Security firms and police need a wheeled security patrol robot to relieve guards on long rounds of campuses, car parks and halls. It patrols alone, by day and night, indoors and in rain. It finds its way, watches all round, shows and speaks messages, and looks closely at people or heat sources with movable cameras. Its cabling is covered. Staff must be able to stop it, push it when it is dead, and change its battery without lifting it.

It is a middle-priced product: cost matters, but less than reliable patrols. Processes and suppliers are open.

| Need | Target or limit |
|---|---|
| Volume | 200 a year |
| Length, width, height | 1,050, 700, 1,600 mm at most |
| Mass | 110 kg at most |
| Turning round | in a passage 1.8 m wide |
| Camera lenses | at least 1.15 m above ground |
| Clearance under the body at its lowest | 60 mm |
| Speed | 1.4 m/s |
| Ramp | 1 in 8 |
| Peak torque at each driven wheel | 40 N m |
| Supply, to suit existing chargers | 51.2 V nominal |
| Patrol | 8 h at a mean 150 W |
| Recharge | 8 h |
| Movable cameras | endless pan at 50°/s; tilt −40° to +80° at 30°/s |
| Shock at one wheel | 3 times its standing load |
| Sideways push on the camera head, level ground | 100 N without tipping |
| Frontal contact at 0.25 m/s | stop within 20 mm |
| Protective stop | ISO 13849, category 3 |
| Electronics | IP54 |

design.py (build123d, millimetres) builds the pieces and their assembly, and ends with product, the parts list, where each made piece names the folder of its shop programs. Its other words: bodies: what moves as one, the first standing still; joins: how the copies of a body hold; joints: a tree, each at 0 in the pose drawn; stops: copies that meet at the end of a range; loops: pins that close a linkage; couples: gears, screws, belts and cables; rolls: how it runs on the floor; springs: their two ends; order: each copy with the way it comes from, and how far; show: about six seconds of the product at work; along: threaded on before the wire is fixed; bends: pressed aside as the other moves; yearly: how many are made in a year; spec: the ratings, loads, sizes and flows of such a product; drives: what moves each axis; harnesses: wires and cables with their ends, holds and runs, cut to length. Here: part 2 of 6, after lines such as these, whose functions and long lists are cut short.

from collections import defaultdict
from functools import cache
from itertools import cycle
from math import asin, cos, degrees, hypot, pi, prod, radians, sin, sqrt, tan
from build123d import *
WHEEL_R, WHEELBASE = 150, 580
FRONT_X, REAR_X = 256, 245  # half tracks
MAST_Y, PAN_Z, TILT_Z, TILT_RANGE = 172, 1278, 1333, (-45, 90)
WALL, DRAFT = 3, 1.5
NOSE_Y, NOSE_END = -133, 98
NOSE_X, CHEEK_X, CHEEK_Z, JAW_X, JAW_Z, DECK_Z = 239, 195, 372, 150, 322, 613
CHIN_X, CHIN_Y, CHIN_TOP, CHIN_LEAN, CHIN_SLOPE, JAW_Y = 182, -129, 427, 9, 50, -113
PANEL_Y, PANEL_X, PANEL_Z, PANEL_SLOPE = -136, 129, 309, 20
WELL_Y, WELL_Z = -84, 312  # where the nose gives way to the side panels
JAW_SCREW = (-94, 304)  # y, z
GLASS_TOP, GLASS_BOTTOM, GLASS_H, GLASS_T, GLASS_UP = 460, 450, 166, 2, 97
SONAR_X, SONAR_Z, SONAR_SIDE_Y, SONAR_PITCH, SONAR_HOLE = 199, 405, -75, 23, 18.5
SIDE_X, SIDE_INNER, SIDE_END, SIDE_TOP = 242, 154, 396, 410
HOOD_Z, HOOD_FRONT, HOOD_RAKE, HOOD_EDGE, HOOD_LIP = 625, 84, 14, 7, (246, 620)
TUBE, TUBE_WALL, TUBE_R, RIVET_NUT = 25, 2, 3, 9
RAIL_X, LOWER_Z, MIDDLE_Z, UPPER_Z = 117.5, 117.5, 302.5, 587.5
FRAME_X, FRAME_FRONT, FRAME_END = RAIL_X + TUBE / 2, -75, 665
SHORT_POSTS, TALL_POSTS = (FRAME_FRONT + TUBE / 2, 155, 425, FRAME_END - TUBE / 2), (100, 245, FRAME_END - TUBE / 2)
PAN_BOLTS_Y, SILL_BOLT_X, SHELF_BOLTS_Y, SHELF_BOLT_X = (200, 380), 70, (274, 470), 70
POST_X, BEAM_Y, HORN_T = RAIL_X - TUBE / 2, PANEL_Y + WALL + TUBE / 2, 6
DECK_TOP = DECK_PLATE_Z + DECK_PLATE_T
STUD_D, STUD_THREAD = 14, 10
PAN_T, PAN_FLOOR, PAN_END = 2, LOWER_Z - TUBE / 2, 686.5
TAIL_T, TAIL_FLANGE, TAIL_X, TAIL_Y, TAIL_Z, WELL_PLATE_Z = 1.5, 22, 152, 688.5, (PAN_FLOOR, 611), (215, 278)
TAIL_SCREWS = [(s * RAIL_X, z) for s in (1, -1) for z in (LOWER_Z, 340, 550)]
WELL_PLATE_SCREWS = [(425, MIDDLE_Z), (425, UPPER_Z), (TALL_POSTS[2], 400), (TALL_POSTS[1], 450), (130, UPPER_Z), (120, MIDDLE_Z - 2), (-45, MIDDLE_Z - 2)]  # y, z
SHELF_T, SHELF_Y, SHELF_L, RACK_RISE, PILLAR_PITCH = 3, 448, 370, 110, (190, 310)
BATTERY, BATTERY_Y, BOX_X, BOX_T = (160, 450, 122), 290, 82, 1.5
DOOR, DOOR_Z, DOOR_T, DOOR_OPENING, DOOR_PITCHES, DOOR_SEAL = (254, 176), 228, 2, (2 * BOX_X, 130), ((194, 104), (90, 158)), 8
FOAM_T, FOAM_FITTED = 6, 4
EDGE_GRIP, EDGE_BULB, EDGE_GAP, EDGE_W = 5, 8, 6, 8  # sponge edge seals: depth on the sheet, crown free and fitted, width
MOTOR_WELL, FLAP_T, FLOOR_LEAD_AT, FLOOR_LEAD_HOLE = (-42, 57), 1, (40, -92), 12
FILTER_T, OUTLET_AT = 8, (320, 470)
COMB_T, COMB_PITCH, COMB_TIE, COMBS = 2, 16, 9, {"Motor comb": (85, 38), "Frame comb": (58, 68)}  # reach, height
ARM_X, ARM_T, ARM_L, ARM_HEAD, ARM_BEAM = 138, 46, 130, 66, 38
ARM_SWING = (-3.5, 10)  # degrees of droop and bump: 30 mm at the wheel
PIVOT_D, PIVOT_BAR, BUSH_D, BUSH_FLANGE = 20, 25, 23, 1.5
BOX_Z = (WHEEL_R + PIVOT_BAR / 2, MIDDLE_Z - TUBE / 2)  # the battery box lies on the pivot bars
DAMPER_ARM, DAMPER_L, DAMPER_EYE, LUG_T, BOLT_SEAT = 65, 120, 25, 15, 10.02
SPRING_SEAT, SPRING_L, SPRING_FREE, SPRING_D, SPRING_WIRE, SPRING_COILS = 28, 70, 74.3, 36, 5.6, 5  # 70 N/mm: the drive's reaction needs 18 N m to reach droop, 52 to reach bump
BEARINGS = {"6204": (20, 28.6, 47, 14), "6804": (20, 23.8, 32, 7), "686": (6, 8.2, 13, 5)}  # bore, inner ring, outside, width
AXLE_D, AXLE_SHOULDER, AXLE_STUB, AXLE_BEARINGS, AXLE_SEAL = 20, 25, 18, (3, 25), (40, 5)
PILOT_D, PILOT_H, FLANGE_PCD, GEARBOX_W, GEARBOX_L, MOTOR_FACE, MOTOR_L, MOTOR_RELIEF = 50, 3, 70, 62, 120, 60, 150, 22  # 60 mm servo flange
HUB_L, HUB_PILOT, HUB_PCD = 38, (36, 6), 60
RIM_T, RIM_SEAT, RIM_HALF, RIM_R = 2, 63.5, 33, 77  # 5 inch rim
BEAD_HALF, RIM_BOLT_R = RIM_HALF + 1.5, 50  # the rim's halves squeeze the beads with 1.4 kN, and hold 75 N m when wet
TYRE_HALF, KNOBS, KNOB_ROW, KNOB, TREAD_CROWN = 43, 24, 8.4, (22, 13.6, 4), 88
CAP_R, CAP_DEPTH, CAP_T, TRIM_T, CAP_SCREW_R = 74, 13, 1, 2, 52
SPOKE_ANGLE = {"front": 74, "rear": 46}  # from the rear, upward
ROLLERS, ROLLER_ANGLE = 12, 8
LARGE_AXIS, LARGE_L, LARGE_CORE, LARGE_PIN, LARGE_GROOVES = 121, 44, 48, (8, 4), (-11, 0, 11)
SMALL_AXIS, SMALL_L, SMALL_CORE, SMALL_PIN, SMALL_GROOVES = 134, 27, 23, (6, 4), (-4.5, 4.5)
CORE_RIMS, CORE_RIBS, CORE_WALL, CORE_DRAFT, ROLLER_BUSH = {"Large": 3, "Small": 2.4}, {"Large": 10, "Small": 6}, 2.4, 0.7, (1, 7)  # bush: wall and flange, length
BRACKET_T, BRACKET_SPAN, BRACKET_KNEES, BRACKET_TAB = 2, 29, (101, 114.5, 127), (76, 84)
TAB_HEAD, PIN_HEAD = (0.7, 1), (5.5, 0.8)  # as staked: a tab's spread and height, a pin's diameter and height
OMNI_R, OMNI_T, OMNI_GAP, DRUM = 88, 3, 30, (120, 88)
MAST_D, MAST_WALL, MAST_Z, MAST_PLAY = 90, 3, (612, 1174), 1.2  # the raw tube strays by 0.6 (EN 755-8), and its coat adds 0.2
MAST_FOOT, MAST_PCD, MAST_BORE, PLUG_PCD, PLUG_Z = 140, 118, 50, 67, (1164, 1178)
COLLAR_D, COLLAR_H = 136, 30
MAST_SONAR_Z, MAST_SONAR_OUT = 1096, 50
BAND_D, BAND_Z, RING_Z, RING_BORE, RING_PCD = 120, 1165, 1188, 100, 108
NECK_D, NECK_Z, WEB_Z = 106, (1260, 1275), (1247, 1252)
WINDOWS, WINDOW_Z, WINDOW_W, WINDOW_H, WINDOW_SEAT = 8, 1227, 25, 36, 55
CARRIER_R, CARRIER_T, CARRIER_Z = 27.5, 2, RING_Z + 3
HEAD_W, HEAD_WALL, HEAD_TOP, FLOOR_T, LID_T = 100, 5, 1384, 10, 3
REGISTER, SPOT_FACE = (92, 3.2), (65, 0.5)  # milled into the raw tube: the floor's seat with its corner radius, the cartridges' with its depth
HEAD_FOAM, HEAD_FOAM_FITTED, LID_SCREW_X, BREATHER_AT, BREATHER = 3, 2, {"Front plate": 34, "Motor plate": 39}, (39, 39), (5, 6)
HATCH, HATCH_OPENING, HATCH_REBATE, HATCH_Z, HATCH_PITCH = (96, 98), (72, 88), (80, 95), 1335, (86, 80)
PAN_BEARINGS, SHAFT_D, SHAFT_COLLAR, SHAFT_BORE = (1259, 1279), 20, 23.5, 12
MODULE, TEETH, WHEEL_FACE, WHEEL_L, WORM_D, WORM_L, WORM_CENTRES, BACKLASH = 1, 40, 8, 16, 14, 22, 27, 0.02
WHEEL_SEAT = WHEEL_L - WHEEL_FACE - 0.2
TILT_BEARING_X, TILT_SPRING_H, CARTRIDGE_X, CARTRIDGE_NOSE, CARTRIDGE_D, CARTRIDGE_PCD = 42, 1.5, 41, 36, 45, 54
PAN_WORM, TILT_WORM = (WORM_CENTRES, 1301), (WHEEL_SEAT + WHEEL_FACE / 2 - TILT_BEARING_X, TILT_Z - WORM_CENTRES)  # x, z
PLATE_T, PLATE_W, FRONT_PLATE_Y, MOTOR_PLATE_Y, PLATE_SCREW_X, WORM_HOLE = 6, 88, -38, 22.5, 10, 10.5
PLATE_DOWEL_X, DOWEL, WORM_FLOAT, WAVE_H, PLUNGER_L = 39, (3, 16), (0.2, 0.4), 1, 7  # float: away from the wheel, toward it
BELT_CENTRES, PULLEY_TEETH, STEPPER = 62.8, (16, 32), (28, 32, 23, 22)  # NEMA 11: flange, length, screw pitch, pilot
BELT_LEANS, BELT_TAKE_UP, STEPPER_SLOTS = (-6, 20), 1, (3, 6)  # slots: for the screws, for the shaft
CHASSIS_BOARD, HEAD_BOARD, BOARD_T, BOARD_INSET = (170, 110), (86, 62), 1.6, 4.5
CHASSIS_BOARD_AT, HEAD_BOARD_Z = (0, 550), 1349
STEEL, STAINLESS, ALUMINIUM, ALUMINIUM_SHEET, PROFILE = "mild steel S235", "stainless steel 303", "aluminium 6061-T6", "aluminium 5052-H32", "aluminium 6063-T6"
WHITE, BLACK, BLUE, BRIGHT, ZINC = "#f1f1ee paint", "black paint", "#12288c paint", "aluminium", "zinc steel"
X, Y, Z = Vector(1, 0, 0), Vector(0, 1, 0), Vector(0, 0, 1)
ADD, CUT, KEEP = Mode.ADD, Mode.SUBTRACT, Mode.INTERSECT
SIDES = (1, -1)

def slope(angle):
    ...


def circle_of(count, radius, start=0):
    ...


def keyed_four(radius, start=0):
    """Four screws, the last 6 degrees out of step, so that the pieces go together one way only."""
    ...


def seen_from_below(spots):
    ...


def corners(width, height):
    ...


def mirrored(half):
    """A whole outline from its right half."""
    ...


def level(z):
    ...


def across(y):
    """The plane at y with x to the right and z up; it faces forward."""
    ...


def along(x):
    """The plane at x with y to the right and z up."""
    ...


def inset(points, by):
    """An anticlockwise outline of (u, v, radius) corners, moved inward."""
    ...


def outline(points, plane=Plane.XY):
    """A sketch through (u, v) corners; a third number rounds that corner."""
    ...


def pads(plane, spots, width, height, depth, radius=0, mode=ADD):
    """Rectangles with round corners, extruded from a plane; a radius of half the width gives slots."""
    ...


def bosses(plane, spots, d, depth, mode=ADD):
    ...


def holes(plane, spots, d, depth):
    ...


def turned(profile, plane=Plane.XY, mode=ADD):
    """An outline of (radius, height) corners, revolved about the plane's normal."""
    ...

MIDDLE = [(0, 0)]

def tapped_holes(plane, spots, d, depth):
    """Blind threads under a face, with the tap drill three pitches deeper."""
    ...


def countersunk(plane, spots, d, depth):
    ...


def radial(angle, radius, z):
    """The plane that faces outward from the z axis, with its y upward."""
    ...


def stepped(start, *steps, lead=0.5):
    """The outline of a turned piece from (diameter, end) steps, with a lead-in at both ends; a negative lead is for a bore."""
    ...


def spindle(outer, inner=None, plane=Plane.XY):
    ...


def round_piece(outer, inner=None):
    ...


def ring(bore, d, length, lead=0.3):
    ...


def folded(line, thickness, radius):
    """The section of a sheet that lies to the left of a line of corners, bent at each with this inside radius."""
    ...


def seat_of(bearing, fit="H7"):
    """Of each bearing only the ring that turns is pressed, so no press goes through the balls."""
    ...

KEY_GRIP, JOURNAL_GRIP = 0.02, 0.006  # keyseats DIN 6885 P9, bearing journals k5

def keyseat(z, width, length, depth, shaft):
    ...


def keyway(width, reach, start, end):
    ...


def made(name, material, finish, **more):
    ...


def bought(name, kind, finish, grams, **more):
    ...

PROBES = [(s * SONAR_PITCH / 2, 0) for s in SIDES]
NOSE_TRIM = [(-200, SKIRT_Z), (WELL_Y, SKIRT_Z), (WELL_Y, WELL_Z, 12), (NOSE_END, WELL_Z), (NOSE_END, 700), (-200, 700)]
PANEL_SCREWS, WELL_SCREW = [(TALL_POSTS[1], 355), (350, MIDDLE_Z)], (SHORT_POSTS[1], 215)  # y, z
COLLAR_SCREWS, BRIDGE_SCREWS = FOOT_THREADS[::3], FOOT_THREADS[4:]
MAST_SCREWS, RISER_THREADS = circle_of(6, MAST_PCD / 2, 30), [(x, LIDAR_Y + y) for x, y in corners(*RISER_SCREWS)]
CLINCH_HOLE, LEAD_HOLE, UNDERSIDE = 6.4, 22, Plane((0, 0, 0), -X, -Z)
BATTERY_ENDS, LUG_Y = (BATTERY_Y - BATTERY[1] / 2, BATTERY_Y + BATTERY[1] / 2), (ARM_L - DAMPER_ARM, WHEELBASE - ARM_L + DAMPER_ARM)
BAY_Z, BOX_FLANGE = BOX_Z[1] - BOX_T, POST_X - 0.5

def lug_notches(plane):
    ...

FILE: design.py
@made("Battery box", "steel DC01", BLACK)
def make_battery_box():
    """The pack slides in it up to the end plate."""
    high, side = BOX_Z[1] - BOX_Z[0] - BOX_T, BOX_X + BOX_T
    with BuildPart() as box:
        extrude(outline(folded(mirrored([(-BOX_FLANGE, high), (-side, high), (-side, 0)]), BOX_T, BOX_T), across(PAN_END)), PAN_END - BATTERY_ENDS[0], dir=-Y)
        lug_notches(level(high))
    return box.part


@made("Box end", "steel DC01", BLACK)
def make_box_end():
    with BuildPart() as plate:
        extrude(outline(mirrored([(BOX_X + BOX_T, BOX_Z[0] - BOX_T, 3), (BOX_X + BOX_T, BAY_Z)])), BOX_T)
    return plate.part


# Battery box, motor floor and side ledges are welded in under the middle rails and seam-sealed: they are the floor of the electrics bay.
BAY_WALL = mirrored([(PANEL_X - 2, PANEL_Y + WALL, 8), (PANEL_X + 6, JAW_Y + WALL), (JAW_X - 2.3, JAW_Y + WALL, 8), (JAW_X - 2.3, WELL_Y + 1), (TAIL_X, WELL_Y + 5), (TAIL_X, TAIL_Y + 20)])
MOTORS = [(s * (ARM_X + GEARBOX_W / 2 - GEARBOX_L), 0) for s in SIDES]


@made("Motor floor", "steel DC01", BLACK)
def make_motor_floor():
    with BuildPart() as plate:
        extrude(outline(inset(BAY_WALL, EDGE_GAP)), BOX_T)
        split(bisect_by=across(FRAME_FRONT))
        extrude(outline(mirrored([(BOX_FLANGE, FRAME_FRONT), (BOX_FLANGE, BATTERY_ENDS[0])])), BOX_T)
        lug_notches(Plane.XY)
        extrude(outline(mirrored([(BOX_X + 1, y, 3) for y in MOTOR_WELL])), BOX_T, mode=CUT)
        holes(Plane.XY, [FLOOR_LEAD_AT], FLOOR_LEAD_HOLE, BOX_T)
    return plate.part


@made("Side ledge", "steel DC01", BLACK)
def make_side_ledge():
    """It laps under a middle rail, and reaches out to the well plate's seal."""
    lap, edge, wing, step = FRAME_X - 10, TAIL_X - EDGE_GAP, TAIL_X - TAIL_T - 0.5, TAIL_Y - TAIL_FLANGE
    with BuildPart() as ledge:
        extrude(outline([(lap, FRAME_FRONT), (edge, FRAME_FRONT), (edge, step), (wing, step), (wing, PAN_END, 3), (POST_X, PAN_END),
                         (POST_X, FRAME_END + 0.5), (lap, FRAME_END + 0.5)]), BOX_T)
        pads(Plane.XY, [(RAIL_X, y) for y in SHORT_POSTS], TUBE + 1, TUBE + 1, BOX_T, mode=CUT)
    return ledge.part


@made("Motor flap", "rubber EPDM", "black rubber")
def make_motor_flap():
    """It shuts the floor round both motors. Its lips before and behind them bend aside as the arms swing."""
    with BuildPart() as flap:
        extrude(outline(mirrored([(BOX_X + 14, MOTOR_WELL[0] - 7.5, 3), (BOX_X + 14, BATTERY_ENDS[0], 3)])), FLAP_T)
        for x, _ in MOTORS:
            for size in ((MOTOR_FACE, MOTOR_FACE - MOTOR_RELIEF), (MOTOR_FACE - MOTOR_RELIEF, MOTOR_FACE), (MOTOR_FACE - MOTOR_RELIEF + 10,) * 2):
                pads(Plane.XY, [(x, 0)], *size, FLAP_T, mode=CUT)
            pads(Plane.XY, [(x + s * MOTOR_FACE / 2, sum(MOTOR_WELL) / 2) for s in SIDES], 1, MOTOR_WELL[1] - MOTOR_WELL[0], FLAP_T, 1, CUT)
    return flap.part


JAW_SEATS = [Plane((s * (JAW_X - WALL + (JAW_SCREW[0] - NOSE_Y) * slope(DRAFT)), *JAW_SCREW), Z * s, (-s, slope(DRAFT), 0)) for s in SIDES]


@made("Jaw bracket", "steel DC01", BLACK)
def make_jaw_bracket():  # behind the screw in each side of the nose's jaw
    reach, leg = FRAME_FRONT - JAW_SCREW[0], 60
    with BuildPart() as bracket:
        extrude(outline(folded([(-8, 0), (reach, 0), (reach - leg * slope(DRAFT), leg)], BOX_T, BOX_T), along(0)), 7, both=True)
        holes(Plane.XY, MIDDLE, CLINCH_HOLE, BOX_T)
    return bracket.part


EDGE_SEAL = "slotted edge seal of EPDM foam 8 x 13, with adhesive, for 1.5 mm sheet"


@bought("Floor seal", EDGE_SEAL + ", 1900 long", "black rubber", 85, material="foam")
def make_floor_seal():
    sharp = [p[:2] for p in BAY_WALL]
    with BuildPart() as seal:
        for points, mode in ((inset(BAY_WALL, EDGE_GAP - EDGE_BULB), ADD), (inset(sharp, EDGE_GAP + EDGE_GRIP), CUT)):
            extrude(outline(points, level(BOX_T / 2)), EDGE_W / 2, both=True, mode=mode)
        extrude(outline(inset(BAY_WALL, EDGE_GAP)), BOX_T, mode=CUT)
        split(bisect_by=across(TAIL_Y - TAIL_FLANGE - 0.5))
    return seal.part


WELL_PLATE_Y, WELL_PLATE_TOP = (NOSE_END + 0.5, TAIL_Y - 4), HOOD_Z - WALL - EDGE_GAP
RIM_SEALS = {"Well seal": WELL_PLATE_Y[1] - WELL_PLATE_Y[0] - 2, "Tail seal": 2 * (TAIL_X - 4.5)}


@bought("Well seal", f"{EDGE_SEAL}, {RIM_SEALS['Well seal']:g} long", "black rubber", 26, material="foam")
@bought("Tail seal", f"{EDGE_SEAL}, {RIM_SEALS['Tail seal']:g} long", "black rubber", 13, material="foam")
def make_rim_seal(name):
    """The hood closes the bay on these."""
    with BuildPart() as seal:
        extrude(outline(mirrored([(TAIL_T / 2, 0), (TAIL_T / 2, -EDGE_GRIP), (EDGE_W / 2, -EDGE_GRIP), (EDGE_W / 2, EDGE_BULB, 3.5)])), RIM_SEALS[name] / 2, both=True)
    return seal.part


COMB_FINGERS, COMB_SCREWS = {"brake": -COMB_PITCH, "encoder": 0, "motor": COMB_PITCH}, [(s * 14, 0) for s in SIDES]


def cable_comb(name):
    """A strain relief: each of a motor's three cables is tied to a finger, under its head."""
    (reach, high), half = COMBS[name], 1.5 * COMB_PITCH
    gaps = [k * COMB_PITCH - half for k in range(4)]
    extrude(outline(folded([(-9, 0), (reach, 0), (reach, high)], COMB_T, COMB_T), along(0)), half - 2, both=True)
    pads(across(reach), [(x, high - COMB_TIE - 1) for x in gaps], COMB_PITCH / 2, 12, COMB_T, 1, CUT)
    pads(across(reach), [(x, high) for x in gaps[1:3]], 4, 12, COMB_T, mode=CUT)


@made("Motor comb", "steel DC01", ZINC)
def make_motor_comb():
    with BuildPart() as comb:
        cable_comb("Motor comb")
        holes(Plane.XY, COMB_SCREWS, 4.5, COMB_T)
    return comb.part


@made("Frame comb", "steel DC01", BLACK)
def make_frame_comb():
    with BuildPart() as comb:
        cable_comb("Frame comb")
    return comb.part


DOOR_Y, COIL_SCREWS, COIL_LEAD_X = TAIL_Y + FOAM_FITTED, (130, 50), 20
DOOR_SCREWS = [spot for pitch in DOOR_PITCHES for spot in corners(*pitch)]


@made("Battery door", ALUMINIUM_SHEET, WHITE)
def make_battery_door():
    with BuildPart() as door:
        pads(Plane.XY, MIDDLE, *DOOR, DOOR_T, 8)
        for d, spots in ((5.5, DOOR_SCREWS), (4.5, corners(*COIL_SCREWS)), (LEAD_HOLE, [(COIL_LEAD_X, 0)])):
            holes(Plane.XY, spots, d, DOOR_T)
    return door.part


DOOR_GASKET = [(*(size + 2 * rim for size in DOOR_OPENING), 3 + rim) for rim in (DOOR_SEAL, 0)]


@made("Door gasket", "foam", "black rubber")
def make_door_gasket():
    """Closed-cell EPDM. Eight screws round it draw the door onto spacers, and squeeze it by a third with 300 N in all."""
    with BuildPart() as gasket:
        for (width, height, radius), mode in zip(DOOR_GASKET, (ADD, CUT)):
            pads(Plane.XY, MIDDLE, width, height, FOAM_T, radius, mode)
    return gasket.part


STOP_DROP, STOP_FLANGE = 16, 26  # the battery stop's web lies so far under the coil's lower screws


@made("Battery stop", ALUMINIUM_SHEET, BRIGHT)
def make_battery_stop():
    """It reaches from the door to the pack, and holds it against the box's end."""
    front, screws = BATTERY_ENDS[1] + FOAM_FITTED, [(s * COIL_SCREWS[0] / 2, STOP_DROP) for s in SIDES]
    with BuildPart() as stop:
        extrude(outline(folded([(front, STOP_FLANGE), (front, 0), (DOOR_Y, 0), (DOOR_Y, STOP_FLANGE)], DOOR_T, 2 * DOOR_T), along(0)), COIL_SCREWS[0] / 2 + 10, both=True)
        holes(across(DOOR_Y), screws, 4.5, DOOR_T)
        holes(across(front), screws, 9, -DOOR_T)  # for the driver
    return stop.part


FANS, FAN_SCREWS, RECEIVER_AT, RECEIVER_SCREWS, HOOD_LEAD_AT = [(s * 45, 545) for s in SIDES], (50, 50), (0, 450), (156, 52), (-91, 545)
CONTROLS_Z, CONTROL_D = 352, 19
BREAKER_AT, BREAKER_SCREWS, CONTROLS = (-52, CONTROLS_Z), (22, 40), {"Reset button": -15, "Release switch": 17, "Charge socket": 49}
REAR_SONARS = [Plane((s * 90, CONTROLS_Z, 0), Y, -Z) for s in SIDES]


def vent(spot, thickness):
    pads(Plane((*spot, 0)), [(0, 7 * k) for k in range(-3, 4)], 38, 4, thickness, 4, CUT)
    holes(Plane((*spot, 0)), corners(*FAN_SCREWS), 4.5, thickness)


@bought("Air filter", "louvred fan filter 60 x 60 with G3 mat, IP54", "black plastic", 14, material="ABS")
def make_air_filter():
    """The fans draw air in through two, and it leaves the bay through two more. The mat is left off"""
    with BuildPart() as frame:
        pads(Plane.XY, MIDDLE, *UNITS["Fan"][0][:2], FILTER_T, 3)
        vent((0, 0), FILTER_T)
    return frame.part


@made("Tail cover", ALUMINIUM_SHEET, WHITE)
def make_tail_cover():
    door = Plane((0, DOOR_Z, 0))
    with BuildPart() as cover:
        extrude(outline(folded(mirrored([(-TAIL_X, TAIL_FLANGE), (-TAIL_X, 0)]), TAIL_T, 3), across(TAIL_Z[0])), TAIL_Z[1] - TAIL_Z[0], dir=Y)
        holes(Plane.XY, TAIL_SCREWS, 6, TAIL_T)
        for fan in FANS:
            vent(fan, TAIL_T)
        pads(Plane((*BREAKER_AT, 0)), MIDDLE, 16, 28, TAIL_T, 2, CUT)
        holes(Plane((*BREAKER_AT, 0)), corners(*BREAKER_SCREWS), 4.5, TAIL_T)
        holes(Plane((*RECEIVER_AT, 0)), corners(*RECEIVER_SCREWS), 4.5, TAIL_T)
        holes(Plane.XY, [HOOD_LEAD_AT], LEAD_HOLE, TAIL_T)
        holes(Plane.XY, [(x, CONTROLS_Z) for x in CONTROLS.values()], CONTROL_D + 0.3, TAIL_T)
        for seat in REAR_SONARS:
            holes(seat, PROBES, SONAR_HOLE, -TAIL_T)
        pads(door, MIDDLE, *DOOR_OPENING, TAIL_T, 2, CUT)
        holes(door, DOOR_SCREWS, CLINCH_HOLE, TAIL_T)
    return cover.part


@made("Well plate", ALUMINIUM_SHEET, WHITE)
def make_well_plate():
    """The bay's side wall and the liner of both wheel arches, from the floor's seal up to the hood."""
    (front, end), (low, sill), step, tip, seam = WELL_PLATE_Y, WELL_PLATE_Z, SIDE_END - 6, WELL_Y + 0.5, WELL_Z - 0.5
    with BuildPart() as plate:
        extrude(outline([(step, low, 3), (end, low, 3), (end, WELL_PLATE_TOP, 1), (front, WELL_PLATE_TOP, 1), (front, seam), (tip, seam, NOSE_TRIM[2][2]), (tip, sill, 3), (step, sill, 12)]), TAIL_T)
        holes(Plane.XY, WELL_PLATE_SCREWS, 6, TAIL_T)
        holes(Plane.XY, PANEL_SCREWS, STUD_D + 1, TAIL_T)
        vent(OUTLET_AT, TAIL_T)
    return plate.part


def shelf(units, way, *more):
    with BuildPart() as plate:
        pads(Plane.XY, [(0, SHELF_Y)], 2 * FRAME_X, SHELF_L, SHELF_T, 6)
        holes(Plane((0, SHELF_Y, 0)), corners(*PILLAR_PITCH), 5.5, SHELF_T)
        for name in units:
            for spot in RACK[name]:
                holes(Plane((*spot, 0)), corners(*UNITS[name][1]), 4.5, SHELF_T)
        for spots, d in more:
            holes(Plane.XY, spots, d, SHELF_T)
        pads(Plane.XY, [way], *SHELF_OPENING[:2], SHELF_T, SHELF_OPENING[2], CUT)
    return plate.part


def board_holes(size):
    """One in each corner; the chassis board has a fifth among its plugs."""
    return corners(size[0] - 2 * BOARD_INSET, size[1] - 2 * BOARD_INSET) + [(7, BOARD_INSET - size[1] / 2)] * (size == CHASSIS_BOARD)


SHELF_BOLTS = [(s * SHELF_BOLT_X, y) for s in SIDES for y in SHELF_BOLTS_Y]
BOARD_POSTS = [(CHASSIS_BOARD_AT[0] + x, CHASSIS_BOARD_AT[1] + y) for x, y in board_holes(CHASSIS_BOARD)]
BATTERY_WAY, CABLE_WAY, SHELF_OPENING = (-25, 604), (0, 468), (60, 36, 12)
DRIVE_UNITS, COMPUTER_UNITS = ("Servo drive", "Contactor", "Converter", "Release battery"), ("Computer", "Router", "Edge monitor")


@made("Drive shelf", ALUMINIUM_SHEET, BRIGHT)
def make_drive_shelf():
    return shelf(DRIVE_UNITS, BATTERY_WAY, (SHELF_BOLTS, 6.6))


@made("Computer shelf", ALUMINIUM_SHEET, BRIGHT)
def make_computer_shelf():
    return shelf(COMPUTER_UNITS, CABLE_WAY, (BOARD_POSTS, 3.4), (SHELF_BOLTS, 13))  # the rack's screws and their driver pass through


def board(size):
    with BuildPart() as piece:
        pads(Plane.XY, MIDDLE, *size, BOARD_T)
        holes(Plane.XY, board_holes(size), 3.2, BOARD_T)
    return piece.part


@made("Chassis board", "FR4", "green plastic")
def make_chassis_board():
    return board(CHASSIS_BOARD)


# ================================================================ suspension and axles
FLANGE_SCREWS = circle_of(4, FLANGE_PCD / 2, 45)
ARM_BORES = [(PILOT_D + 0.05, PILOT_H), (seat_of("6204"), AXLE_BEARINGS[1] + BEARINGS["6204"][3]), (AXLE_SEAL[0], ARM_T)]
ARM_HALF = [(-ARM_HEAD / 2, -ARM_HEAD / 2, 7), (ARM_HEAD / 2, -ARM_HEAD / 2, 7), (ARM_HEAD / 2 + 12, -ARM_BEAM / 2, 12), (ARM_L + ARM_BEAM / 2, -ARM_BEAM / 2, 18)]
ARM_OUTLINE = [*ARM_HALF, *((x, -y, r) for x, y, r in reversed(ARM_HALF))]


@made("Swing arm", ALUMINIUM, "#202022 paint")
def make_swing_arm():
    with BuildPart() as arm:
        extrude(outline(ARM_OUTLINE), ARM_T)
        for d, depth in ARM_BORES:
            holes(Plane.XY, MIDDLE, d, depth)
        holes(Plane.XY, [(ARM_L, 0)], BUSH_D, ARM_T)
        chamfer(arm.edges().group_by(Axis.Z)[0] + arm.edges().group_by(Axis.Z)[-1], 0.4)
        holes(Plane.XY, FLANGE_SCREWS, 5.5, ARM_T)
        holes(Plane.XY, [(DAMPER_ARM, 0)], BOLT_SEAT, LUG_T)
        tapped_holes(Plane((DAMPER_ARM, 0, LUG_T), X, -Z), MIDDLE, 8, 16)
    return arm.part


AXLE_SPACER = ring(AXLE_D + 0.1, 26, AXLE_BEARINGS[1] - AXLE_BEARINGS[0] - BEARINGS["6204"][3])  # between the inner rings


@made("Axle spacer", ALUMINIUM, BRIGHT)
def make_axle_spacer():
    return round_piece(*AXLE_SPACER)


HUB_AT = {"front": FRONT_X - RIM_T - HUB_L - ARM_X, "rear": REAR_X - OMNI_GAP / 2 - OMNI_T - HUB_L - ARM_X}
CLIP_GROOVE, STUB_END = (19, 1.7, 3), -50  # DIN 471 groove
AXLE_KEY, KEY_AT = (6, 36, 3.5), 21.5  # DIN 6885: width, length, depth in the shaft; 40 N m press 59 MPa in the gearbox and 53 in the hub


def axle_outline(end):
    groove, near, far = CLIP_GROOVE
    steps = [(AXLE_D + JOURNAL_GRIP, near), (groove, far), (AXLE_D + JOURNAL_GRIP, ARM_BORES[1][1]), (AXLE_SHOULDER, HUB_AT[end]), (AXLE_D - 0.02, HUB_AT[end] + HUB_L + HUB_PILOT[1] - 0.5)]
    return stepped(STUB_END, (AXLE_STUB - 0.02, -1), *steps) if end == "front" else stepped(-1, *steps)


def axle(end):
    with BuildPart() as piece:
        spindle(axle_outline(end))
        tapped_holes(level(axle_outline(end)[-1][1]), MIDDLE, 8, 20)
        keyseat(HUB_AT[end] + KEY_AT, *AXLE_KEY, AXLE_D)
        if end == "front":
            keyseat(STUB_END + KEY_AT, *AXLE_KEY, AXLE_STUB)
    return piece.part


@made("Front axle", "alloy steel 42CrMo4", ZINC)
def make_front_axle():
    return axle("front")


@made("Rear axle", "alloy steel 42CrMo4", ZINC)
def make_rear_axle():
    return axle("rear")


HUB = stepped(0, (42, HUB_L - 13), (80, HUB_L), (HUB_PILOT[0] - 0.2, HUB_L + HUB_PILOT[1])), stepped(0, (AXLE_D, HUB_L + HUB_PILOT[1]), lead=-0.5)
KEYWAY_DEPTH = 2.8
HUB_SCREWS, HUB_KEYWAY = circle_of(4, HUB_PCD / 2, 45), (AXLE_KEY[0], AXLE_D / 2 + KEYWAY_DEPTH)


@made("Wheel hub", ALUMINIUM, "#202022 paint")
def make_wheel_hub():
    with BuildPart() as hub:
        spindle(*HUB)
        keyway(*HUB_KEYWAY, 0, HUB_L + HUB_PILOT[1])
        holes(Plane.XY, HUB_SCREWS, 8, HUB_L)
    return hub.part


COVER_T = 10


@made("Bearing cover", ALUMINIUM, "#202022 paint")
def make_bearing_cover():
    with BuildPart() as cover:
        pads(Plane.XY, MIDDLE, ARM_HEAD, ARM_HEAD, -COVER_T, 7)
        bosses(Plane.XY, MIDDLE, PILOT_D, PILOT_H)
        holes(level(PILOT_H), MIDDLE, 41, -6)
        holes(Plane.XY, FLANGE_SCREWS, 5, -COVER_T)
    return cover.part


def damper_length(swing):
    return hypot(DAMPER_L - DAMPER_ARM * sin(radians(swing)), DAMPER_ARM * (1 - cos(radians(swing))))


DROOP, BUMP = damper_length(ARM_SWING[0]) - DAMPER_L, DAMPER_L - damper_length(ARM_SWING[1])
DAMPER, GLAND_Z, PISTON_Z = f"coil-over damper 125 mm, eyes 10 x 24, with rubber buffers for bump and rebound and spring 70 N/mm, {SPRING_FREE} free", 50, 62


def damper_eye(z):
    eye = Plane((0, 0.1 - DAMPER_EYE / 2, z), Z, Y)
    bosses(eye, MIDDLE, 20, DAMPER_EYE - 0.2)
    holes(eye, MIDDLE, 10.05, DAMPER_EYE)


@bought("Damper body", DAMPER, "black paint", 130, material="steel")
def make_damper_body():
    seat = SPRING_SEAT + SPRING_L
    with BuildPart() as body:
        spindle(stepped(GLAND_Z, (24, seat), (40, seat + 4), (14, DAMPER_L), lead=0))
        holes(level(GLAND_Z), MIDDLE, 10.1, 20)
        holes(level(PISTON_Z - DROOP), MIDDLE, 18.1, 28)
        damper_eye(DAMPER_L)
    return body.part


@bought("Damper rod", DAMPER, "steel", 80, material="steel")
def make_damper_rod():
    with BuildPart() as rod:
        spindle(stepped(0, (14, SPRING_SEAT - 3), (38, SPRING_SEAT), (24, GLAND_Z - BUMP), (10, PISTON_Z), (18, PISTON_Z + 8), lead=0))
        damper_eye(0)
    return rod.part


@bought("Damper spring", DAMPER, "red paint", 105, material="spring steel")
def make_damper_spring():
    with BuildPart() as spring:
        coil = Edge.make_helix((SPRING_L - SPRING_WIRE) / SPRING_COILS, SPRING_L - SPRING_WIRE, (SPRING_D - SPRING_WIRE) / 2, (0, 0, SPRING_WIRE / 2))
        with BuildSketch(Plane(coil @ 0, z_dir=coil % 0)):
            Circle(SPRING_WIRE / 2)
        sweep(path=coil, is_frenet=True)
    return spring.part


# ================================================================ wheels
CAP_SCREWS, RIM_BOLTS = circle_of(3, CAP_SCREW_R), circle_of(6, RIM_BOLT_R, 30)
RIM_SECTION = folded([(HUB_PILOT[0] / 2, 0), (RIM_SEAT, 0), (RIM_SEAT, RIM_HALF), (RIM_R, RIM_HALF)], RIM_T, 4)


@made("Rim half", "steel DC01", "#9a9a9c paint")
def make_rim_half():
    """Six bolts of their own draw the halves web to web, and clamp the beads between the flanges."""
    with BuildPart() as rim:
        turned(RIM_SECTION)
        holes(Plane.XY, HUB_SCREWS, 9, RIM_T)
        holes(Plane.XY, RIM_BOLTS, 6.6, RIM_T)
        holes(Plane.XY, CAP_SCREWS, 4.5, RIM_T)
    return rim.part

@bought("Tyre", f"flat-free tyre 4.00-5 (300 x 86, {2 * BEAD_HALF:g} over the beads) for a split rim, polyurethane-filled, block tread", "#232323 rubber", 2400, material="rubber NR")
def make_tyre():  # filled, so there is no valve and no pressure on the split rim
    length, width, high = KNOB
    crown, shoulder = WHEEL_R - high - 0.4, TYRE_HALF - 5
    bead = RIM_SEAT - 1.5  # stretched over its seat
    wall = [(bead, BEAD_HALF, 6), (RIM_R + 1, BEAD_HALF), (RIM_R + 2, RIM_HALF + 4), (102, TYRE_HALF + 1, 60), (118, TYRE_HALF - 1), (119, TYRE_HALF), (121, TYRE_HALF - 1.2),
            (crown - shoulder ** 2 / 2 / TREAD_CROWN, shoulder + 1, 4), (crown, shoulder / 2, TREAD_CROWN - 10)]
    with BuildPart() as tyre:
        turned([*wall, *((r, -z, *f) for r, z, *f in reversed(wall))])
        knobs = []
        for row in range(-4, 5):
            lean = degrees(row * KNOB_ROW / TREAD_CROWN)
            seat = Pos(WHEEL_R - 0.4 - TREAD_CROWN, 0, 0) * Rot(0, 90 - lean, 0) * Pos(0, 0, TREAD_CROWN)
            wide = width / 2 - 1.5 * (abs(row) == 4)
            knob = extrude(seat * outline(mirrored([(1.2, -length / 2), (wide, -3), (wide, 3), (1.2, length / 2)])), -high - 2.5, mode=Mode.PRIVATE)
            knobs += [Rot(0, 0, 360 / KNOBS * (k + row / 2)) * knob for k in range(KNOBS)]
        add(knobs)
    return tyre.part


CAP_SECTION = folded([(0, 0), (CAP_R, 0), (CAP_R + 0.5, CAP_DEPTH)], CAP_T, 1.5)


@made("Wheel cap", "aluminium 1050-H14", "#1c1c1e paint")
def make_wheel_cap():
    with BuildPart() as cap:
        turned(CAP_SECTION)
        holes(Plane.XY, CAP_SCREWS, 4.5, CAP_T)
    return cap.part


@made("Cap spokes", ALUMINIUM_SHEET, BRIGHT)
def make_cap_spokes():
    star = [tuple(Vector(*p).rotate(Axis.Z, 120 * k))[:2] + (4,) for k in range(3) for p in ((68, -11.5), (68, 11.5), circle_of(1, 25, 60)[0])]
    with BuildPart() as spokes:
        with BuildSketch():
            Circle(CAP_R - 1.5)
            Circle(CAP_R - 7, mode=CUT)
            add(outline(star))
            add(outline(inset(star, 3), ), mode=CUT)
            Circle(13)
            with PolarLocations(0, 3):
                Rectangle(66, 2.5, align=(Align.MIN, Align.CENTER))
                with Locations((CAP_SCREW_R - 14, 0)):
                    SlotOverall(38, 9)
            with Locations(*CAP_SCREWS):
                Circle(2.25, mode=CUT)
        extrude(amount=TRIM_T)
    return spokes.part


HALF_STEP = 180 / ROLLERS
SMALL_SPAN = 2 * (BRACKET_KNEES[2] * sin(radians(HALF_STEP)) - BRACKET_SPAN / 2 * cos(radians(HALF_STEP)) - BRACKET_T)


def roller_point(radius, aside):
    """A point of a large roller's frame, in the frame of the bracket beside it: x outward along the gap, z toward the roller."""
    return radius * cos(radians(HALF_STEP)) + aside * sin(radians(HALF_STEP)), radius * sin(radians(HALF_STEP)) - aside * cos(radians(HALF_STEP))


LARGE_SEAT = Plane((roller_point(LARGE_AXIS, BRACKET_SPAN / 2)[0], 0, roller_point(LARGE_AXIS, BRACKET_SPAN / 2)[1]), Y, (-sin(radians(HALF_STEP)), 0, cos(radians(HALF_STEP))))
SMALL_SEAT = Plane((SMALL_AXIS, 0, SMALL_SPAN / 2 + BRACKET_T))


def bracket_plan(end, staked=False):
    """Its two tabs pass slots of the side plates, and are staked over them; before that they have a lead-in."""
    (first, last), foot, face, (spread, high), lead = BRACKET_TAB, OMNI_GAP / 2, OMNI_GAP / 2 + OMNI_T, TAB_HEAD, 0.8
    tip = face + high + (2 * spread * high + lead ** 2) / (last - first)
    head = [(face, first), (face, first - spread), (face + high, first - spread), (face + high, last + spread), (face, last + spread), (face, last)]
    point = [(tip - lead, first), (tip, first + lead), (tip, last - lead), (tip - lead, last)]
    half = [(foot, first - 4), (foot, first), *(head if staked else point), (foot, last), (foot, OMNI_R), (10, OMNI_R + 8), (10, end, 4)]
    return [(v, u, *r) for u, v, *r in mirrored(half)]


@made("Roller bracket", "stainless steel 304", "blackened steel", set=True)
def make_roller_bracket(staked=True):
    back = BRACKET_SPAN / 2 + BRACKET_T
    line = [(BRACKET_TAB[0] - 4, 0), (BRACKET_KNEES[0] / cos(radians(HALF_STEP)), 0), roller_point(BRACKET_KNEES[1], back),
            roller_point(BRACKET_KNEES[2] - BRACKET_T * slope(HALF_STEP / 2), back), (SMALL_AXIS + 5, SMALL_SPAN / 2)]
    with BuildPart() as bracket:
        extrude(outline(folded(line, BRACKET_T, BRACKET_T), Plane.XZ), 20, both=True)
        extrude(outline(bracket_plan(line[-1][0], staked)), 30, mode=KEEP)
        holes(LARGE_SEAT, MIDDLE, LARGE_PIN[1], -BRACKET_T)
        holes(SMALL_SEAT, MIDDLE, SMALL_PIN[1], -BRACKET_T)
    return bracket.part


def pin_outline(d, span, spigot, proud):
    end = span / 2 + BRACKET_T + proud
    return stepped(-end, (spigot, -span / 2), (d, span / 2), (spigot, end), lead=0.3)


SMALL_SPIGOT = SMALL_PIN[1] - 0.05
LARGE_PIN_OUTLINE = pin_outline(LARGE_PIN[0], BRACKET_SPAN, LARGE_PIN[1] + 0.03, 0.6)
SMALL_PIN_BLANK = pin_outline(SMALL_PIN[0], SMALL_SPAN, SMALL_SPIGOT, round(PIN_HEAD[1] * (PIN_HEAD[0] / SMALL_SPIGOT) ** 2, 1))


@made("Large pin", STAINLESS, "stainless steel")
def make_large_pin():  # pressed into the forks on both sides
    return round_piece(LARGE_PIN_OUTLINE)


@made("Small pin", "stainless steel 304", "stainless steel", set=True)
def make_small_pin():  # it rivets two brackets into a fork
    (head, high), half, back = PIN_HEAD, SMALL_SPAN / 2, SMALL_SPAN / 2 + BRACKET_T
    return round_piece(stepped(-back - high, (head, -back), (SMALL_SPIGOT, -half), (SMALL_PIN[0], half), (SMALL_SPIGOT, back), (head, back + high), lead=0.3))


def core_outline(d, length, pin, span, rim):
    """One half of a roller's core: hub, web and rim, drafted from the middle."""
    bore, hub, end, lean, web = pin / 2 + ROLLER_BUSH[0], span / 2 - ROLLER_BUSH[0] - 0.2, length / 2, slope(CORE_DRAFT), CORE_WALL / 2
    return [(bore, 0), (bore, hub), (bore + 2.2, hub), (bore + 2.2 + hub * lean, web, 0.8), (d / 2 - rim, web, 0.8), (d / 2 - rim + end * lean, end), (d / 2 - end * lean, end), (d / 2, 0)]


LARGE_CORE_HALF = core_outline(LARGE_CORE, LARGE_L, LARGE_PIN[0], BRACKET_SPAN, CORE_RIMS["Large"])
SMALL_CORE_HALF = core_outline(SMALL_CORE, SMALL_L, SMALL_PIN[0], SMALL_SPAN, CORE_RIMS["Small"])


def roller_core(half, ribs):
    """Ribs as long as the hub carry the rim when the ground meets the roller's end."""
    (root, high), tip = half[2], half[-1][0] - 1.2
    with BuildPart() as core:
        turned(half)
        with BuildSketch():
            with PolarLocations(root - 1, ribs):
                Rectangle(tip - root + 1, 0.75 * CORE_WALL, align=(Align.MIN, Align.CENTER))
        extrude(amount=high - 0.5, taper=CORE_DRAFT)
        mirror(about=Plane.XY)
    return core.part


def roller_tread(half, axis, grooves):
    """A barrel whose outline lies on the wheel's circle."""
    (edge, end), (middle, _) = half[-2:]
    rim = sqrt(WHEEL_R ** 2 - end ** 2) - axis
    with BuildPart() as tread:
        with BuildSketch(Plane.XZ):
            with BuildLine():
                ThreePointArc((rim, -end), (WHEEL_R - axis, 0), (rim, end))
                Polyline((rim, end), (edge, end), (middle, 0), (edge, -end), (rim, -end))
            make_face()
            with Locations(*[(WHEEL_R - axis, z) for z in grooves]):
                Rectangle(4.6, 2.2, mode=CUT)
        revolve()
    return tread.part


@made("Large core", "PA6-GF30", "black plastic")
def make_large_core():
    return roller_core(LARGE_CORE_HALF, CORE_RIBS["Large"])


@made("Small core", "PA6-GF30", "black plastic")
def make_small_core():
    return roller_core(SMALL_CORE_HALF, CORE_RIBS["Small"])


@made("Large tread", "TPU", "#262626 rubber")
def make_large_tread():
    return roller_tread(LARGE_CORE_HALF, LARGE_AXIS, LARGE_GROOVES)


@made("Small tread", "TPU", "#262626 rubber")
def make_small_tread():
    return roller_tread(SMALL_CORE_HALF, SMALL_AXIS, SMALL_GROOVES)


DRUM_SCREWS = circle_of(6, CAP_SCREW_R)
FIRST_ROLLER = (ROLLER_ANGLE - SPOKE_ANGLE["rear"]) % (2 * HALF_STEP)


def omni_plate(bore, bolts):
    with BuildPart() as plate:
        with BuildSketch():
            Circle(OMNI_R)
            Circle(bore / 2, mode=CUT)
            with PolarLocations(sum(BRACKET_TAB) / 2, ROLLERS, FIRST_ROLLER + HALF_STEP):
                Rectangle(BRACKET_TAB[1] - BRACKET_TAB[0] + 0.2, 2 * BRACKET_T + 0.2, mode=CUT)
        extrude(amount=OMNI_T)
        holes(Plane.XY, DRUM_SCREWS, 4.5, OMNI_T)
        if bolts:
            holes(Plane.XY, bolts, 9, OMNI_T)
    return plate.part


@made("Inner omni plate", STEEL, BLACK)
def make_inner_omni_plate():
    return omni_plate(HUB_PILOT[0], HUB_SCREWS)


@made("Outer omni plate", STEEL, BLACK)
def make_outer_omni_plate():
    return omni_plate(DRUM[1], None)


OMNI_DRUM = ring(DRUM[1], DRUM[0], OMNI_GAP, 0.5)


@made("Omni drum", ALUMINIUM, "#202022 paint")
def make_omni_drum():
    with BuildPart() as drum:
        spindle(*OMNI_DRUM)
        for face in (level(OMNI_GAP), Plane((0, 0, 0), X, -Z)):
            tapped_holes(face, DRUM_SCREWS, 4, 10)
    return drum.part


# ================================================================ mast and camera ring
FOOT_H, FOOT_SINK = HOOD_Z - WALL - DECK_TOP, 6
FOOT = stepped(0, (MAST_FOOT, FOOT_H)), stepped(0, (MAST_BORE, MAST_Z[0] - DECK_TOP), (MAST_D + MAST_PLAY, FOOT_H), lead=-0.5)


@made("Mast foot", ALUMINIUM, WHITE)
def make_mast_foot():
    with BuildPart() as foot:
        spindle(*FOOT)
        holes(Plane.XY, MAST_SCREWS, 9, FOOT_H)
        holes(level(FOOT_H), MAST_SCREWS, 15, -FOOT_SINK)
        holes(Plane.XY, COLLAR_SCREWS + BRIDGE_SCREWS, 5, FOOT_H)
    return foot.part


MAST_SONAR = radial(-90, MAST_SONAR_OUT, MAST_SONAR_Z - MAST_Z[0])


@made("Mast tube", ALUMINIUM, WHITE)
def make_mast_tube():
    with BuildPart() as tube:
        spindle(*ring(MAST_D - 2 * MAST_WALL, MAST_D, MAST_Z[1] - MAST_Z[0], 0))
        holes(MAST_SONAR, PROBES, 19, -25)
    return tube.part


PLUG_H, PLUG_SCREWS = PLUG_Z[1] - PLUG_Z[0], keyed_four(PLUG_PCD / 2)
PLUG = stepped(0, (MAST_D - 2 * MAST_WALL - MAST_PLAY, MAST_Z[1] - PLUG_Z[0]), (MAST_D - MAST_WALL, PLUG_H)), stepped(0, (MAST_BORE, PLUG_H), lead=-0.5)


@made("Mast plug", ALUMINIUM, WHITE)
def make_mast_plug():  # its flange lies on the tube's end, and leaves a ledge for a flush seam
    with BuildPart() as plug:
        spindle(*PLUG)
        holes(Plane.XY, PLUG_SCREWS, 5, 20)
    return plug.part


COLLAR = ([(COLLAR_D / 2 - 0.5, 0), (COLLAR_D / 2, 0.5), (COLLAR_D / 2, 8), (COLLAR_D / 2 - 1, 19, 10), (MAST_D / 2 + 6, COLLAR_H)],
          stepped(0, (COLLAR_D - 10, FOAM_FITTED), (MAST_D + MAST_PLAY + 0.4, COLLAR_H), lead=-0.5))
COLLAR_SET_SCREWS = [radial(a, COLLAR_D / 2, 9) for a in (60, 120)]


@made("Mast collar", ALUMINIUM, BLUE)
def make_mast_collar():
    with BuildPart() as collar:
        spindle(*COLLAR)
        for face in COLLAR_SET_SCREWS:
            holes(face, MIDDLE, 5, -25)
            holes(face, MIDDLE, 5.5, -12)
    return collar.part


@made("Mast seal", "foam", "black rubber")
def make_mast_seal():  # closed-cell EPDM under the collar
    with BuildPart() as seal:
        bosses(Plane.XY, MIDDLE, COLLAR_D - 10, FOAM_T)
        holes(Plane.XY, MIDDLE, MAST_D - 1, FOAM_T)
        holes(Plane.XY, COLLAR_SCREWS + BRIDGE_SCREWS, 10, FOAM_T)
    return seal.part


@made("Sonar saddle", "PA12", "#d9d9d4 paint")
def make_sonar_saddle():
    with BuildPart() as saddle:
        for z, width, high in ((0, 52, 29), (-20, 62, 40)):
            with BuildSketch(level(z)):
                SlotOverall(width, high)
        loft(ruled=True)
        fillet(saddle.edges().group_by(Axis.Z)[-1], 2)
        holes(Plane((0, -50, -MAST_SONAR_OUT), X, Y), MIDDLE, MAST_D + 0.1, 100)
        holes(Plane.XY, PROBES, SONAR_HOLE, -30)
    return saddle.part


BAND = stepped(BAND_Z, (BAND_D, RING_Z), (RING_BORE - 0.1, CARRIER_Z)), stepped(BAND_Z, (MAST_D + MAST_PLAY + 0.2, PLUG_Z[1]), (MAST_BORE, CARRIER_Z), lead=-0.5)
RING_SCREWS = keyed_four(RING_PCD / 2, 45)


@made("Mast band", ALUMINIUM, BLUE)
def make_mast_band():
    with BuildPart() as band:
        spindle(*BAND)
        holes(level(CARRIER_Z), PLUG_SCREWS, 5.5, -15)
        holes(level(BAND_Z), RING_SCREWS, 4.5, 30)
        holes(level(BAND_Z), RING_SCREWS, 8, 6)
    return band.part


SEAL_SEAT = (72, 1271)  # the lip runs between the floor's inner and outer screws
RING = ([(58.5, RING_Z), (59, RING_Z + 0.5), (59, RING_Z + 16), (57.5, 1255, 5), (NECK_D / 2, NECK_Z[0]), (NECK_D / 2, NECK_Z[1] - 0.5), (NECK_D / 2 - 0.5, NECK_Z[1])],
        stepped(RING_Z, (RING_BORE, WEB_Z[0]), (36, WEB_Z[1]), (SEAL_SEAT[0] - 10, SEAL_SEAT[1]), (SEAL_SEAT[0], NECK_Z[1]), lead=-0.5))
WINDOW_SEATS = [radial(360 * k / WINDOWS, WINDOW_SEAT, WINDOW_Z) for k in range(WINDOWS)]
SPINDLE_SCREWS, SLIP_RING_SCREWS = circle_of(4, 24), circle_of(2, 12.5, 45)


@made("Camera ring", ALUMINIUM, WHITE, inside=BLACK)
def make_camera_ring():
    with BuildPart() as housing:
        spindle(*RING)
        for seat in WINDOW_SEATS:
            pads(seat, MIDDLE, WINDOW_W + 0.4, WINDOW_H + 0.4, 6, WINDOW_W, CUT)
            pads(seat, MIDDLE, WINDOW_W - 5, WINDOW_H - 5, -8, WINDOW_W, CUT)
        holes(level(WEB_Z[0]), SPINDLE_SCREWS, 4.5, 6)
        tapped_holes(Plane(Z * RING_Z, X, -Z), seen_from_below(RING_SCREWS), 4, 10)
    return housing.part


@made("Ring window", "acrylic", "#101214 plastic")
def make_ring_window():
    with BuildPart() as pane:
        pads(Plane.XY, MIDDLE, WINDOW_W, WINDOW_H, GLASS_T, WINDOW_W)
    return pane.part


RING_CAMERA_SCREWS = [(-9.5, -9.5), (9.5, 9.5)]
CARRIER_TABS = [radial(90 * k, CARRIER_R, WINDOW_Z - CARRIER_Z) for k in range(4)]


@made("Camera carrier", "steel DC01", ZINC)
def make_camera_carrier():
    tab, high, root = 13, WINDOW_Z + 13 - CARRIER_Z, CARRIER_R - 2 * CARRIER_T - 1
    ear = [(root, tab), (root, tab + 2), (31, tab + 2), (31, 31, 7), (tab + 2, 31), (tab + 2, root), (tab, root)]
    with BuildPart() as carrier:
        extrude(outline([(*tuple(Vector(u, v).rotate(Axis.Z, 90 * k))[:2], *r) for k in range(4) for u, v, *r in ear]), CARRIER_T)
        for plane in (Plane.XZ, Plane.YZ):
            extrude(outline(folded(mirrored([(-CARRIER_R, high), (-CARRIER_R, 0)]), CARRIER_T, CARRIER_T), plane), tab, both=True)
        holes(Plane.XY, MIDDLE, 38, CARRIER_T)
        holes(Plane.XY, keyed_four(PLUG_PCD / 2, -45), 5.5, CARRIER_T)
        for face in CARRIER_TABS:
            holes(face, MIDDLE, 12, -CARRIER_T)
            holes(face, RING_CAMERA_SCREWS, 2, -CARRIER_T)
    return carrier.part


# ================================================================ pan and tilt
PAN_WHEEL_Z = PAN_WORM[1] - WHEEL_FACE / 2 - WHEEL_SEAT
PAN_NUT_Z, WHEEL_KEY, WHEEL_KEYWAY = PAN_WHEEL_Z + WHEEL_L, (4, 10, 2.5), (4, 11.8)
SPINDLE = (stepped(WEB_Z[0], (35.9, WEB_Z[1]), (58, WEB_Z[1] + 5), (SHAFT_COLLAR, PAN_BEARINGS[0]), (SHAFT_D - 0.014, PAN_NUT_Z + 7)),  # g6
           stepped(WEB_Z[0], (SHAFT_BORE + 1, PAN_NUT_Z + 7), lead=-0.5))


@made("Pan spindle", STAINLESS, "stainless steel")
def make_pan_spindle():
    with BuildPart() as piece:
        spindle(*SPINDLE)
        holes(level(WEB_Z[1]), SPINDLE_SCREWS, 4, 6)
        tapped_holes(Plane(Z * WEB_Z[0], Y, -Z), SLIP_RING_SCREWS, 3, 5)
        keyseat(PAN_WHEEL_Z + 7, *WHEEL_KEY, SHAFT_D)
    return piece.part


PAN_SPACER, WHEEL_SPACER = ring(28, 31.9, PAN_BEARINGS[1] - PAN_BEARINGS[0] - 7), ring(SHAFT_D + 0.1, SHAFT_COLLAR, PAN_WHEEL_Z - PAN_BEARINGS[1] - 7, 0.2)
PAN_SLEEVE = ring(SHAFT_D + 0.1, SHAFT_COLLAR, PAN_SPACER[0][-1][1], 0.2)


@made("Pan sleeve", ALUMINIUM, BRIGHT)
def make_pan_sleeve():  # between the inner rings, so that the nut clamps a solid stack
    return round_piece(*PAN_SLEEVE)


@made("Pan spacer", ALUMINIUM, BRIGHT)
def make_pan_spacer():
    return round_piece(*PAN_SPACER)


@made("Wheel spacer", ALUMINIUM, BRIGHT)
def make_wheel_spacer():
    return round_piece(*WHEEL_SPACER)


GUIDE_Z = (WEB_Z[0] + 20.5, PAN_NUT_Z + 8)
WIRE_GUIDE = ring(7.9, SHAFT_BORE, GUIDE_Z[1] - GUIDE_Z[0], 0.6)


@made("Wire guide", "acetal (POM)", "white plastic")
def make_wire_guide():  # it turns with the slip ring's rotor, and carries its wires past the spindle's rim
    return round_piece(*WIRE_GUIDE)


FLOOR_W, FLOOR_R, FLOOR_HUB = REGISTER[0] - 0.08, REGISTER[1] + 0.3, 44
PLATE_SCREWS = [(s * PLATE_SCREW_X, y) for s in SIDES for y in (FRONT_PLATE_Y - PLATE_T / 2, MOTOR_PLATE_Y + PLATE_T / 2)]
PLATE_DOWELS, DOWEL_SEAT = [(x * PLATE_DOWEL_X / PLATE_SCREW_X, y) for x, y in PLATE_SCREWS], (2.98, 3.01)  # tight in the floor, sliding in the plates
HOUSING_SCREWS = [(s * 15, 0) for s in SIDES]


@made("Head floor", ALUMINIUM, WHITE)
def make_head_floor():
    with BuildPart() as floor:
        pads(Plane.XY, MIDDLE, FLOOR_W, FLOOR_W, FLOOR_T, FLOOR_R)
        bosses(Plane.XY, MIDDLE, FLOOR_HUB, PAN_BEARINGS[0] - PAN_Z)
        holes(level(PAN_BEARINGS[1] + 7 - PAN_Z), MIDDLE, seat_of("6804", "N7"), -40)
        holes(Plane.XY, MIDDLE, 28, FLOOR_T)
        countersunk(UNDERSIDE, PLATE_SCREWS, 3, FLOOR_T)
        holes(Plane.XY, PLATE_DOWELS, DOWEL_SEAT[0], FLOOR_T)
        holes(Plane.XY, [BREATHER_AT], BREATHER[0], FLOOR_T)
        for angle in (0, 180):
            tapped_holes(radial(angle, FLOOR_W / 2, FLOOR_T / 2), HOUSING_SCREWS, 3, 8)
    return floor.part


CARTRIDGE_SCREWS, STOP_PIN, PIN_SEAT = circle_of(3, CARTRIDGE_PCD / 2, 0), [(0, -CARTRIDGE_PCD / 2)], 3.97
HATCH_FACE, HATCH_SCREWS = radial(90, HEAD_W / 2, HATCH_Z - PAN_Z), [*corners(*HATCH_PITCH), *mirrored([(HATCH_PITCH[0] / 2, 0)])]
LID_Z = HEAD_TOP + HEAD_FOAM_FITTED
LID_SCREWS = [(s * x, y) for s in SIDES for x, (_, y) in zip(LID_SCREW_X.values(), PLATE_SCREWS)]


@made("Head housing", PROFILE, WHITE)
def make_head_housing():
    """Both spot faces are cut from the middle of the floor's seat, so the tube's raw width doesn't count. The bores pass the tilt wheel."""
    with BuildPart() as housing:
        pads(Plane.XY, MIDDLE, HEAD_W, HEAD_W, HEAD_TOP - PAN_Z, 2)
        pads(Plane.XY, MIDDLE, HEAD_W - 2 * HEAD_WALL, HEAD_W - 2 * HEAD_WALL, HEAD_TOP - PAN_Z, mode=CUT)
        pads(Plane.XY, MIDDLE, REGISTER[0], REGISTER[0], FLOOR_T, REGISTER[1], CUT)
        pads(HATCH_FACE, MIDDLE, *HATCH_OPENING, -HEAD_WALL, REGISTER[1], CUT)
        pads(HATCH_FACE, MIDDLE, *HATCH_REBATE, -HEAD_FOAM_FITTED, 2 * REGISTER[1], CUT)
        holes(HATCH_FACE, HATCH_SCREWS, 3, -HEAD_WALL)
        for angle in (0, 180):
            side = radial(angle, HEAD_W / 2, TILT_Z - PAN_Z)
            holes(side, MIDDLE, SPOT_FACE[0], -SPOT_FACE[1])
            holes(side, MIDDLE, CARTRIDGE_D, -HEAD_WALL)
            holes(side, CARTRIDGE_SCREWS, 3, -HEAD_WALL)
            holes(side, STOP_PIN, PIN_SEAT, -HEAD_WALL)
            countersunk(radial(angle, HEAD_W / 2, FLOOR_T / 2), HOUSING_SCREWS, 3, HEAD_WALL)
    return housing.part


@made("Head lid", ALUMINIUM_SHEET, WHITE)
def make_head_lid():
    with BuildPart() as lid:
        pads(Plane.XY, MIDDLE, HEAD_W, HEAD_W, LID_T, 2)
        countersunk(level(LID_T), LID_SCREWS, 3, LID_T)
    return lid.part


@made("Lid gasket", "foam", "#d9d9d4 rubber")
def make_lid_gasket():
    """Closed-cell EPDM. The lid is screwed down on the gear plates, and squeezes it by a third with 120 N."""
    with BuildPart() as gasket:
        pads(Plane.XY, MIDDLE, HEAD_W, HEAD_W, HEAD_FOAM, 2)
        pads(Plane.XY, MIDDLE, HEAD_W - 2 * HEAD_WALL, HEAD_W - 2 * HEAD_WALL, HEAD_FOAM, 1, CUT)
    return gasket.part


@made("Head hatch", ALUMINIUM_SHEET, WHITE)
def make_head_hatch():  # behind it lie both belts, the pulleys and the steppers' screws
    with BuildPart() as hatch:
        pads(Plane.XY, MIDDLE, *HATCH, LID_T, 4)
        holes(Plane.XY, HATCH_SCREWS, 3.4, LID_T)
    return hatch.part


@made("Hatch gasket", "foam", "#d9d9d4 rubber")
def make_hatch_gasket():  # closed-cell EPDM, squeezed by a third in its rebate
    with BuildPart() as gasket:
        pads(Plane.XY, MIDDLE, *HATCH_REBATE, HEAD_FOAM, 2 * REGISTER[1])
        pads(Plane.XY, MIDDLE, *HATCH_OPENING, HEAD_FOAM, REGISTER[1], CUT)
    return gasket.part


PLATE_OUTLINE = mirrored([(PLATE_W / 2, PAN_Z + FLOOR_T), (PLATE_W / 2, LID_Z)])
PLATE_EDGES = [Plane((0, z, PLATE_T / 2), X, Y * s) for s, z in ((1, LID_Z), (-1, PAN_Z + FLOOR_T))]
EDGE_SCREWS, WORMS, LID_THREAD = [(s * PLATE_SCREW_X, 0) for s in SIDES], [PAN_WORM, TILT_WORM], 6
STEPPERS = [(x + BELT_CENTRES * sin(radians(lean)), z + BELT_CENTRES * cos(radians(lean))) for (x, z), lean in zip(WORMS, BELT_LEANS)]
HEAD_BOARD_POSTS = [(x, HEAD_BOARD_Z + z) for x, z in board_holes(HEAD_BOARD)]
EDGE_DOWELS, DOWEL_DEPTH = [(s * PLATE_DOWEL_X, 0) for s in SIDES], DOWEL[1] - FLOOR_T + 2
WORM_SEAT = seat_of("686", "G7")
SLOT_L, SLOT_SHIFT = WORM_SEAT + sum(WORM_FLOAT), (WORM_FLOAT[1] - WORM_FLOAT[0]) / 2
WORM_SLOTS = [([(PAN_WORM[0] - SLOT_SHIFT, PAN_WORM[1])], SLOT_L, WORM_SEAT), ([(TILT_WORM[0], TILT_WORM[1] + SLOT_SHIFT)], WORM_SEAT, SLOT_L)]
PLUNGER_FACES = [Plane((PLATE_W / 2, PAN_WORM[1], PLATE_T / 2), Y, X), Plane((TILT_WORM[0], PAN_Z + FLOOR_T, PLATE_T / 2), X, -Y)]


def gear_plate(name):
    extrude(outline(PLATE_OUTLINE), PLATE_T)
    holes(Plane.XY, WORMS, WORM_HOLE, PLATE_T)
    holes(PLATE_EDGES[1], EDGE_DOWELS, DOWEL_SEAT[1], -DOWEL_DEPTH)
    tapped_holes(PLATE_EDGES[1], EDGE_SCREWS, 3, 8)
    tapped_holes(PLATE_EDGES[0], mirrored([(LID_SCREW_X[name], 0)]), 3, LID_THREAD)


@made("Front plate", ALUMINIUM, BRIGHT)
def make_front_plate():
    """Each worm's front bearing floats in a slot, and a spring plunger presses the worm into its wheel with 20 N, which takes up play and 0.05 of wear on each flank."""
    with BuildPart() as plate:
        gear_plate("Front plate")
        for slot, face in zip(WORM_SLOTS, PLUNGER_FACES):
            pads(Plane.XY, *slot, BEARINGS["686"][3], WORM_SEAT, CUT)
            holes(face, MIDDLE, 3, -13)
        holes(Plane.XY, HEAD_BOARD_POSTS, 3, PLATE_T)
    return plate.part


STEPPER_SCREWS = [(x + u, z + v) for x, z in STEPPERS for u, v in corners(STEPPER[2], STEPPER[2])]
PILOT_SLOT = STEPPER[3] + 0.2


@made("Motor plate", ALUMINIUM, BRIGHT)
def make_motor_plate():
    """Each stepper slides in slots to tension its belt, and its shaft lifts out through the top edge."""
    with BuildPart() as plate:
        gear_plate("Motor plate")
        holes(level(PLATE_T), WORMS, WORM_SEAT, -BEARINGS["686"][3])
        for spots, width in ((STEPPERS, PILOT_SLOT), (STEPPER_SCREWS, STEPPER_SLOTS[0])):
            pads(Plane.XY, spots, width, width + 2 * BELT_TAKE_UP, PLATE_T, width, CUT)
        pads(Plane.XY, [(x, LID_Z) for x, _ in STEPPERS], STEPPER_SLOTS[1], STEPPER[0], PLATE_T, mode=CUT)
    return plate.part


LEAD, WORM_GAP = pi * MODULE, 0.66  # a lead angle of 4.1 degrees: the greased worm locks itself, and needs no brake
WORM_FRONT, WORM_JOURNAL, WORM_NECK = FRONT_PLATE_Y + WAVE_H, BEARINGS["686"][0], 8
WORM = stepped(WORM_FRONT - 5, (WORM_JOURNAL + JOURNAL_GRIP, WORM_FRONT), (WORM_NECK, -WORM_L / 2), (WORM_D + 2 * MODULE, WORM_L / 2), (WORM_NECK, MOTOR_PLATE_Y),
               (WORM_JOURNAL + JOURNAL_GRIP, MOTOR_PLATE_Y + 20), lead=0.3)
WORM = [(r, z, 0.8) if (r, abs(z)) == (WORM_NECK / 2, WORM_L / 2) else (r, z) for r, z in WORM]  # fillets at both ends of the thread
